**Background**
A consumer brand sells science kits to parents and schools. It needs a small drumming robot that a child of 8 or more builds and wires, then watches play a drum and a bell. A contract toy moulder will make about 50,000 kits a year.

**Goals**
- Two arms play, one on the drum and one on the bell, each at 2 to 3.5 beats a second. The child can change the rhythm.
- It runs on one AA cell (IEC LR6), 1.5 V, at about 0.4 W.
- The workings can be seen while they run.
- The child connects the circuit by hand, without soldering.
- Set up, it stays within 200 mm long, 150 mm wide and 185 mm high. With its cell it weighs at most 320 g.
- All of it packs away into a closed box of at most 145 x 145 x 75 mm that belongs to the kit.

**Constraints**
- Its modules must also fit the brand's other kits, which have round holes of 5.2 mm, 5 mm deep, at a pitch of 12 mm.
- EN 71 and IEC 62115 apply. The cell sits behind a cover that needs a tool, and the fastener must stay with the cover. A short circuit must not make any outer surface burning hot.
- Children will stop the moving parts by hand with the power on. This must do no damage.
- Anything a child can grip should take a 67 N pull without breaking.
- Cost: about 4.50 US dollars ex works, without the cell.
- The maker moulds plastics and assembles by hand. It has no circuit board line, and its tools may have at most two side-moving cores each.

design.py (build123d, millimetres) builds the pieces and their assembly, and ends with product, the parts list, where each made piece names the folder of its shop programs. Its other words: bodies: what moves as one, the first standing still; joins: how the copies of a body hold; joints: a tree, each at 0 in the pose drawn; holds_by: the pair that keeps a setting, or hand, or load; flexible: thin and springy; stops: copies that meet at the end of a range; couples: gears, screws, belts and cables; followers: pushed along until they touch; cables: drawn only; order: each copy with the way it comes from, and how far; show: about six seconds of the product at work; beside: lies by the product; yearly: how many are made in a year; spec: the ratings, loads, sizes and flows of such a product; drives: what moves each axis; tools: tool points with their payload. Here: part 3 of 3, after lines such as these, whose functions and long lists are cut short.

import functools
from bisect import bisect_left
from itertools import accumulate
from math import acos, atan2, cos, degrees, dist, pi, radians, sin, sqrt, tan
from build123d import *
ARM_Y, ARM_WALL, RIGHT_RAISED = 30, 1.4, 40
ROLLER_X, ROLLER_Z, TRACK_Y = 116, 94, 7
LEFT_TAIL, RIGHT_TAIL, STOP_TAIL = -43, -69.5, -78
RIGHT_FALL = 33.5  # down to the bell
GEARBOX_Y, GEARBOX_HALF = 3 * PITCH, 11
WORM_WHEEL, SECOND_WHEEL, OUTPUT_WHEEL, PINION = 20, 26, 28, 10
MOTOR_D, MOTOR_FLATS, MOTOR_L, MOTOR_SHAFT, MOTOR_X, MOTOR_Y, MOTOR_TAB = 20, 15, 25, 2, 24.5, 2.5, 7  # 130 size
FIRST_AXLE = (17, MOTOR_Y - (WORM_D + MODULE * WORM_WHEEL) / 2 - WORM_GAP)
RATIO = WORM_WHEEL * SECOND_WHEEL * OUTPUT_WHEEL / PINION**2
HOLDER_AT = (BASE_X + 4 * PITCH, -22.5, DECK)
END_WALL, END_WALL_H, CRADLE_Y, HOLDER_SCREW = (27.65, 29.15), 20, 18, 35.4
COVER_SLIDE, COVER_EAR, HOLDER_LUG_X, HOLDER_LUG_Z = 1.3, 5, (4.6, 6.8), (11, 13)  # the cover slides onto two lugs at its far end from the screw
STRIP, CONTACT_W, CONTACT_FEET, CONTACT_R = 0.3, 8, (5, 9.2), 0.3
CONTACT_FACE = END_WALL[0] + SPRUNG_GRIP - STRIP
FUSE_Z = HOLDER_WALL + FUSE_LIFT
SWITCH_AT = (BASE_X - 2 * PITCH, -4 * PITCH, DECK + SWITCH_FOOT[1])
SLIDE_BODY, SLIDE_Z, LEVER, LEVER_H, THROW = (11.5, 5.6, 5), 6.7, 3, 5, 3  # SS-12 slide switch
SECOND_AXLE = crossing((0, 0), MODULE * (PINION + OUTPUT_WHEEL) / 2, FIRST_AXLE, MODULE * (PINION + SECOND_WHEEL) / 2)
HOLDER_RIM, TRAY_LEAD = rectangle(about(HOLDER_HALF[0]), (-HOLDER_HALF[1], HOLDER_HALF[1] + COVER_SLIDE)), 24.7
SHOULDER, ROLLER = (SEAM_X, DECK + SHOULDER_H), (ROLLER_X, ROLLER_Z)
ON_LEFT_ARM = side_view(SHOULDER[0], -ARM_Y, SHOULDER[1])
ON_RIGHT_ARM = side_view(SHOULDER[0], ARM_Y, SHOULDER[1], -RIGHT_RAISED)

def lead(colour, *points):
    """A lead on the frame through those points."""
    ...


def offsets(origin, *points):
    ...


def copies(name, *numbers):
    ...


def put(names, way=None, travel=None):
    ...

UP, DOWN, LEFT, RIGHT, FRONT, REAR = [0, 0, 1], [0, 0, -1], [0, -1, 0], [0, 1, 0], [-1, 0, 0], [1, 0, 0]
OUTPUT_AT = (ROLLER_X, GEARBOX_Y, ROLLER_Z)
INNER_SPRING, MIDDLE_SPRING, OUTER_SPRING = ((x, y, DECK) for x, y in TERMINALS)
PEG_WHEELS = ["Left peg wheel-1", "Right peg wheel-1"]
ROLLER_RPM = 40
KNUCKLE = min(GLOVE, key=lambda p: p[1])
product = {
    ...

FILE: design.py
    "bodies": {
        "frame": ["Case-1"],
        "roller": ["Spindle-1", *PEG_WHEELS, "Clutch shaft-1", "Output gear-1", "Clutch spring-1", "Washer-1", "E-clip-1"],  # the gear ratchets on the shaft when the roller is held
        "second gear": ["Second gear-1"],
        "worm wheel": ["Worm wheel-1"],
        "rotor": ["Motor rotor-1", "Worm-1"],
        "left arm": ["Arm rod-1", "Left arm-1", "Screw-9", "Shoulder sticker-1", "Sleeve sticker-1"],
        "right arm": ["Arm rod-2", "Right arm-1", "Screw-10", "Shoulder sticker-2", "Sleeve sticker-2"],
        "slider": ["Switch slider-1", "Switch knob-1"],
    },
    "joins": [
        *[[latch, piece, "snap"] for latch in copies("Latch", 1, 2) for piece in ("Case-1", "Base-1")],
        ["Stand-1", "Base-1", "snap"],
        ["Drum-1", "Case-1", "rests"],
        *[[piece, "Base-1", "press"] for piece in ("Torso front-1", "Torso rear-1", "Gearbox body-1", "Holder tray-1", "Switch base-1", "Bell bracket-1")],
        *[[spring, "Base-1", "press"] for spring in copies("Spring terminal", 1, 2, 3)],
        ["E-clip-1", "Clutch shaft-1", "snap"],
        ["Worm-1", "Motor rotor-1", "press"],
        ["Capacitor-1", "Motor can-1", "solder"],
        *[[contact, "Holder tray-1", kind] for contact in ("Cell contact-1", "Minus contact-1") for kind in ("clamp", "snap")],  # both legs pinch the wall, and the long one catches under its barb
        ["Cell spring-1", "Minus contact-1", "solder"],
        ["Insert-1", "Holder tray-1", "press"],
        ["Fuse-1", "Holder tray-1", "glue"],  # a dab of neutral-cure silicone on each rib
        ["Switch cover-1", "Switch base-1", "glue"], ["Switch knob-1", "Switch slider-1", "press"],
        ["Chest sticker-1", "Torso front-1", "glue"],
        *[[film, "Head-1", "glue"] for film in ("Visor sticker-1", *copies("Ear sticker", 1, 2))],
        *[[f"{film} sticker-{n}", f"{side} arm-1", "glue"] for film in ("Shoulder", "Sleeve") for n, side in ((1, "Left"), (2, "Right"))],
    ],
    "joints": [
        {"name": "roller", "type": "hinge", "on": "frame", "moves": "roller", "at": [ROLLER_X, 0, ROLLER_Z], "axis": LEFT},
        {"name": "second gear", "type": "hinge", "on": "frame", "moves": "second gear", "at": [ROLLER_X + SECOND_AXLE[0], GEARBOX_Y, ROLLER_Z + SECOND_AXLE[1]], "axis": LEFT},
        {"name": "worm wheel", "type": "hinge", "on": "frame", "moves": "worm wheel", "at": [ROLLER_X + FIRST_AXLE[0], GEARBOX_Y, ROLLER_Z + FIRST_AXLE[1]], "axis": LEFT},
        {"name": "motor", "type": "hinge", "on": "frame", "moves": "rotor", "at": [ROLLER_X + MOTOR_X, GEARBOX_Y, ROLLER_Z + MOTOR_Y], "axis": REAR},
        {"name": "left shoulder", "type": "hinge", "on": "frame", "moves": "left arm", "at": [SHOULDER[0], -ARM_Y / 2, SHOULDER[1]], "axis": RIGHT, "range": [0, LEFT_TAIL - STOP_TAIL]},
        {"name": "right shoulder", "type": "hinge", "on": "frame", "moves": "right arm", "at": [SHOULDER[0], ARM_Y / 2, SHOULDER[1]], "axis": RIGHT, "range": [-RIGHT_FALL, RIGHT_TAIL - STOP_TAIL]},
        {"name": "switch", "type": "slide", "on": "frame", "moves": "slider", "at": [SWITCH_AT[0] - THROW / 2, SWITCH_AT[1], SWITCH_AT[2] + SLIDE_Z + 3], "axis": REAR, "range": [0, THROW],
         "holds_by": ["Switch slider-1", "Switch frame-1"]},
    ],
    "stops": [
        {"joint": "left shoulder", "at": 0, "between": ["Left arm-1", "Drum-1"]},
        {"joint": "left shoulder", "at": LEFT_TAIL - STOP_TAIL, "between": ["Arm rod-1", "Torso front-1"]},
        {"joint": "right shoulder", "at": -RIGHT_FALL, "between": ["Right arm-1", "Bell-1"]},
        {"joint": "right shoulder", "at": RIGHT_TAIL - STOP_TAIL, "between": ["Arm rod-2", "Torso front-1"]},
        *[{"joint": "switch", "at": end, "between": ["Switch slider-1", "Switch frame-1"]} for end in (0, THROW)],
    ],
    "couples": [
        {"follows": "worm wheel", "drive": "motor", "ratio": 1 / WORM_WHEEL, "between": ["Worm wheel-1", "Worm-1"]},
        {"follows": "second gear", "drive": "worm wheel", "ratio": -PINION / SECOND_WHEEL, "between": ["Second gear-1", "Worm wheel-1"]},
        {"follows": "roller", "drive": "second gear", "ratio": -PINION / OUTPUT_WHEEL, "between": ["Output gear-1", "Second gear-1"]},
    ],
    "followers": [
        {"joint": "left shoulder", "between": ["Arm rod-1", "Left peg wheel-1"], "toward": -1},
        {"joint": "right shoulder", "between": ["Arm rod-2", "Right peg wheel-1"], "toward": -1},
    ],
    # 0.25 mN m from the motor through 145.6 : 1 at 30% gives 10 mN m at the roller, at 40 rpm; the clutch caps it at 25
    "drives": [{"joint": "motor", "by": ["Motor can-1", "Motor rotor-1"], "rated": 0.00025, "peak": 0.002, "speed": 6 * ROLLER_RPM * RATIO}],
    "tools": [{"on": f"{side} arm-1", "at": list((place * Pos(KNUCKLE)).position), "payload_kg": 0} for side, place in (("Left", ON_LEFT_ARM), ("Right", ON_RIGHT_ARM))],  # the gloves hold nothing
    # One rail: the AA cell, 1.5 V, 0.25 A running and 1 A stalled, on 28 AWG leads. There is no driver: the slide switch feeds the motor and is its stop.
    # plus contact - fuse - inner spring - switch - middle spring - motor (100 nF across its tabs) - outer spring - minus contact
    "cables": [
        lead("red", *offsets(HOLDER_AT, (3, CONTACT_FACE, 6), (3.3, 23, 4), (3.5, CRADLE_Y, 3), (2.5, 8, FUSE_Z + 1.5))),
        lead("red", *offsets(HOLDER_AT, (-2.5, 8, FUSE_Z + 1.5), (-2, 13, FUSE_Z + 1.5), (-1.6, CRADLE_Y, 4.4), (-1.9, 21.6, 5.4), (-3.5, 24, 5.9), (-6, TRAY_LEAD, 6.1), (-9.2, 24.2, 6.3), (-12.4, 21.4, 6.9)),
             *offsets(INNER_SPRING, (7, 12, 7.6), (1.4, 1.8, 7.6))),
        lead("red", *offsets(INNER_SPRING, (1.9, 1.7, 2.4), (5, 4.4, 2.3), (7.4, 7, -1), (7, 7.4, -5.6), (3, 6, -9.6), (-8, 2, -11), (-28, -6, -12), (-48, -14, -12)),
             *offsets(SWITCH_AT, (-16, 5, -13.5), (-21.5, 1.6, -10.5), (-23.8, 0, -5.5), (-24, 0, 0), (-23.4, 0, 4.2), (-21.2, 0, 7.1), (-17.4, -0.1, 8), (-14.6, -1.5, 8.1), (-12, -2.9, 7.8),
                      (-8.5, -3.1, 6.4), (-5.2, -2.6, 5.2), (-THROW + 0.3, -1, 4.8))),
        lead("red", *offsets(SWITCH_AT, (0, 0.6, 4.8), (4, 2.5, 5.2), (8.5, 3.1, 6.4), (12, 2.9, 7.8), (14.6, 1.5, 8.1), (17.4, 0.1, 8),
                             (21.2, 0, 7.1), (23.4, 0, 4.2), (24, 0, 0), (24.4, 0, -4.6), (26.4, 0, -7.8)),
             *offsets(MIDDLE_SPRING, (-6.8, 2.6, -8.6), (-3, 7.4, -8), (0.6, 9.8, -4.4), (2.2, 9, 0), (2, 5.8, 2.4), (0.9, 2.4, 2.4))),
        lead("red", *offsets(MIDDLE_SPRING, (1.5, 1.9, 4), (3.3, 5.8, 4), (4.4, 9.8, 1), (4.6, 11.6, -4), (5, 15.5, -8.5), (8, 28, -12.5), (13, 44, -12), (18, 56, -7.5)),
             *offsets(OUTPUT_AT, (23.6, -24.4, -23), (24.6, -22.5, -8), (30.5, -20, 4), (34.4, -16, 13), (34.4, -9, 18.4), (35, -3.6, 19), (37.4, -0.5, 17), (39.6, 0, 15), (42.2, -0.4, 13.5),
                      (45.5, -0.9, 13.2), (49, -0.4, 13.3), (51.6, 0, 12), (52.9, 0, 9.8))),
        lead("black", *offsets(OUTER_SPRING, (1.8, 1.8, 2.4), (4.8, 4.8, 2.3), (7.2, 7.8, -1), (7.8, 10, -5.6), (8, 15.5, -10), (8.5, 30, -13), (8, 44, -12), (8, 56, -7.5)),
             *offsets(OUTPUT_AT, (25, -23.8, -23), (27, -22.5, -8), (33.5, -21, 4), (37.6, -17, 13.5), (37, -9, 20), (37, -3.4, 20.2), (39.2, -0.3, 17.7), (41.4, 0, 15.6), (43.5, 0.15, 14.1),
                      (46.2, 1.1, 13.4), (49.2, 2, 13.1), (51.5, 2.7, 11.6), (52.7, 3.3, 8.4), (52.8, 3.6, 3.5), (52.7, 3, -1), (52.6, 1.1, -4.5))),
        lead("black", *offsets(HOLDER_AT, (2, -END_WALL[1] - STRIP, 9.5), (1.5, -32.4, 9.5), (-1, -35.4, 9.4), (-5, -36.3, 9.2), (-9.5, -35, 8.8), (-15, -31.6, 8.4)),
             *offsets(OUTER_SPRING, (2, -1, 8))),
    ],
    # The leads are soldered in before each module is closed. While the base is still off the case, they are led under the deck,
    # up through the opening behind each spring, and hooked between its coils above the deck.
    "order": [
        put("Case-1"),
        put("Drum-1", UP, 45),
        put(copies("Latch", 1, 2), UP, 15),
        {"group": "clutch", "steps": [put("Clutch shaft-1"), put("Output gear-1", RIGHT, 18), put("Clutch spring-1", RIGHT, 15), put("Washer-1", RIGHT, 10), put("E-clip-1", FRONT, 8)]},
        {"group": "motor", "steps": [put(["Motor can-1", "Motor rotor-1"]), put("Worm-1", FRONT, 10), put("Capacitor-1", REAR, 5)]},
        {"group": "gearbox", "steps": [put("Gearbox body-1"), put(copies("Axle", 1, 2), LEFT, 15), put("Second gear-1", LEFT, 20), put("Worm wheel-1", LEFT, 20), put("@clutch", LEFT, 22),
                                       put("@motor", LEFT, 20), put("Gearbox cover-1", LEFT, 15), put(copies("Screw", 5, 6, 7), RIGHT, 20)]},
        {"group": "rods", "steps": [put("Shoulder shaft-1"), put("Arm rod-1", LEFT, 15), put("Arm rod-2", RIGHT, 15)]},
        {"group": "roller", "steps": [put("Right peg wheel-1"), put("Spindle-1", RIGHT, 40), put("Left peg wheel-1", LEFT, 15)]},
        {"group": "figure", "steps": [put("Torso front-1"), put("@rods", REAR, 15), put("Head-1", REAR, 25), put("Torso rear-1", REAR, 35), put(copies("Screw", 1, 2, 3, 4), REAR, 45),
                                      {"put": ["@roller"], "path": [[0, 4.6, 0], [30, 0, 0]]}, put("@gearbox", RIGHT, 10)]},
        {"group": "switch", "steps": [put("Switch base-1"), put(["Switch frame-1", "Switch slider-1"], UP, 10), put("Switch knob-1", UP, 6), put("Switch cover-1", UP, 15)]},
        {"group": "minus contact", "steps": [put("Minus contact-1"), put("Cell spring-1", RIGHT, 5)]},
        {"group": "holder", "steps": [put("Holder tray-1"), put("Insert-1", UP, 6), put("Fuse-1", UP, 12), put("@minus contact", UP, 18), put("Cell contact-1", UP, 18)]},
        {"group": "bell", "steps": [put("Bell bracket-1"), put("Bell-1", FRONT, 12), put("Screw-8", FRONT, 10)]},
        {"group": "lid", "steps": [put("Base-1"), put(copies("Spring terminal", 1, 2, 3), UP, 12), put("@figure", UP, 10), put("@switch", UP, 10), put("@holder", UP, 10),
                                   put("@bell", UP, 10), put("Stand-1", DOWN, 20)]},
        put("@lid", UP, 40),
        put("Left arm-1", LEFT, 10),
        put("Screw-9", LEFT, 18),
        put("Right arm-1", RIGHT, 10),
        put("Screw-10", RIGHT, 18),
        put("Chest sticker-1", FRONT, 5),
        put("Visor sticker-1", [-1, 0, 1], 5),
        put(["Ear sticker-1", "Shoulder sticker-1", "Sleeve sticker-1"], LEFT, 12),
        put(["Ear sticker-2", "Shoulder sticker-2", "Sleeve sticker-2"], RIGHT, 12),
        put("Cell-1", UP, 20),
        {"put": ["Holder cover-1"], "path": [[0, -COVER_SLIDE, 0], [0, 0, 18]]},
        put("Captive screw-1", UP, 20),
        put(copies("Clear bar", 1, 2), UP, 10),
        put("Packing sheet-1", UP, 10),
    ],
    "beside": [*copies("Clear bar", 1, 2), "Packing sheet-1"],
    "show": [{"move": {"switch": THROW}, "seconds": 0.4}, {"move": {"switch": 0}, "seconds": 0.4},
             {"move": {"motor": 1080 * RATIO}, "seconds": 180 / ROLLER_RPM, "steady": True}, {"move": {"switch": THROW}, "seconds": 0.4}],
    "spec": {"grams": 288, "volts": 1.5, "watts": 0.4, "use": "toy"},  # the mass is an estimate: 265 g and the cell
}
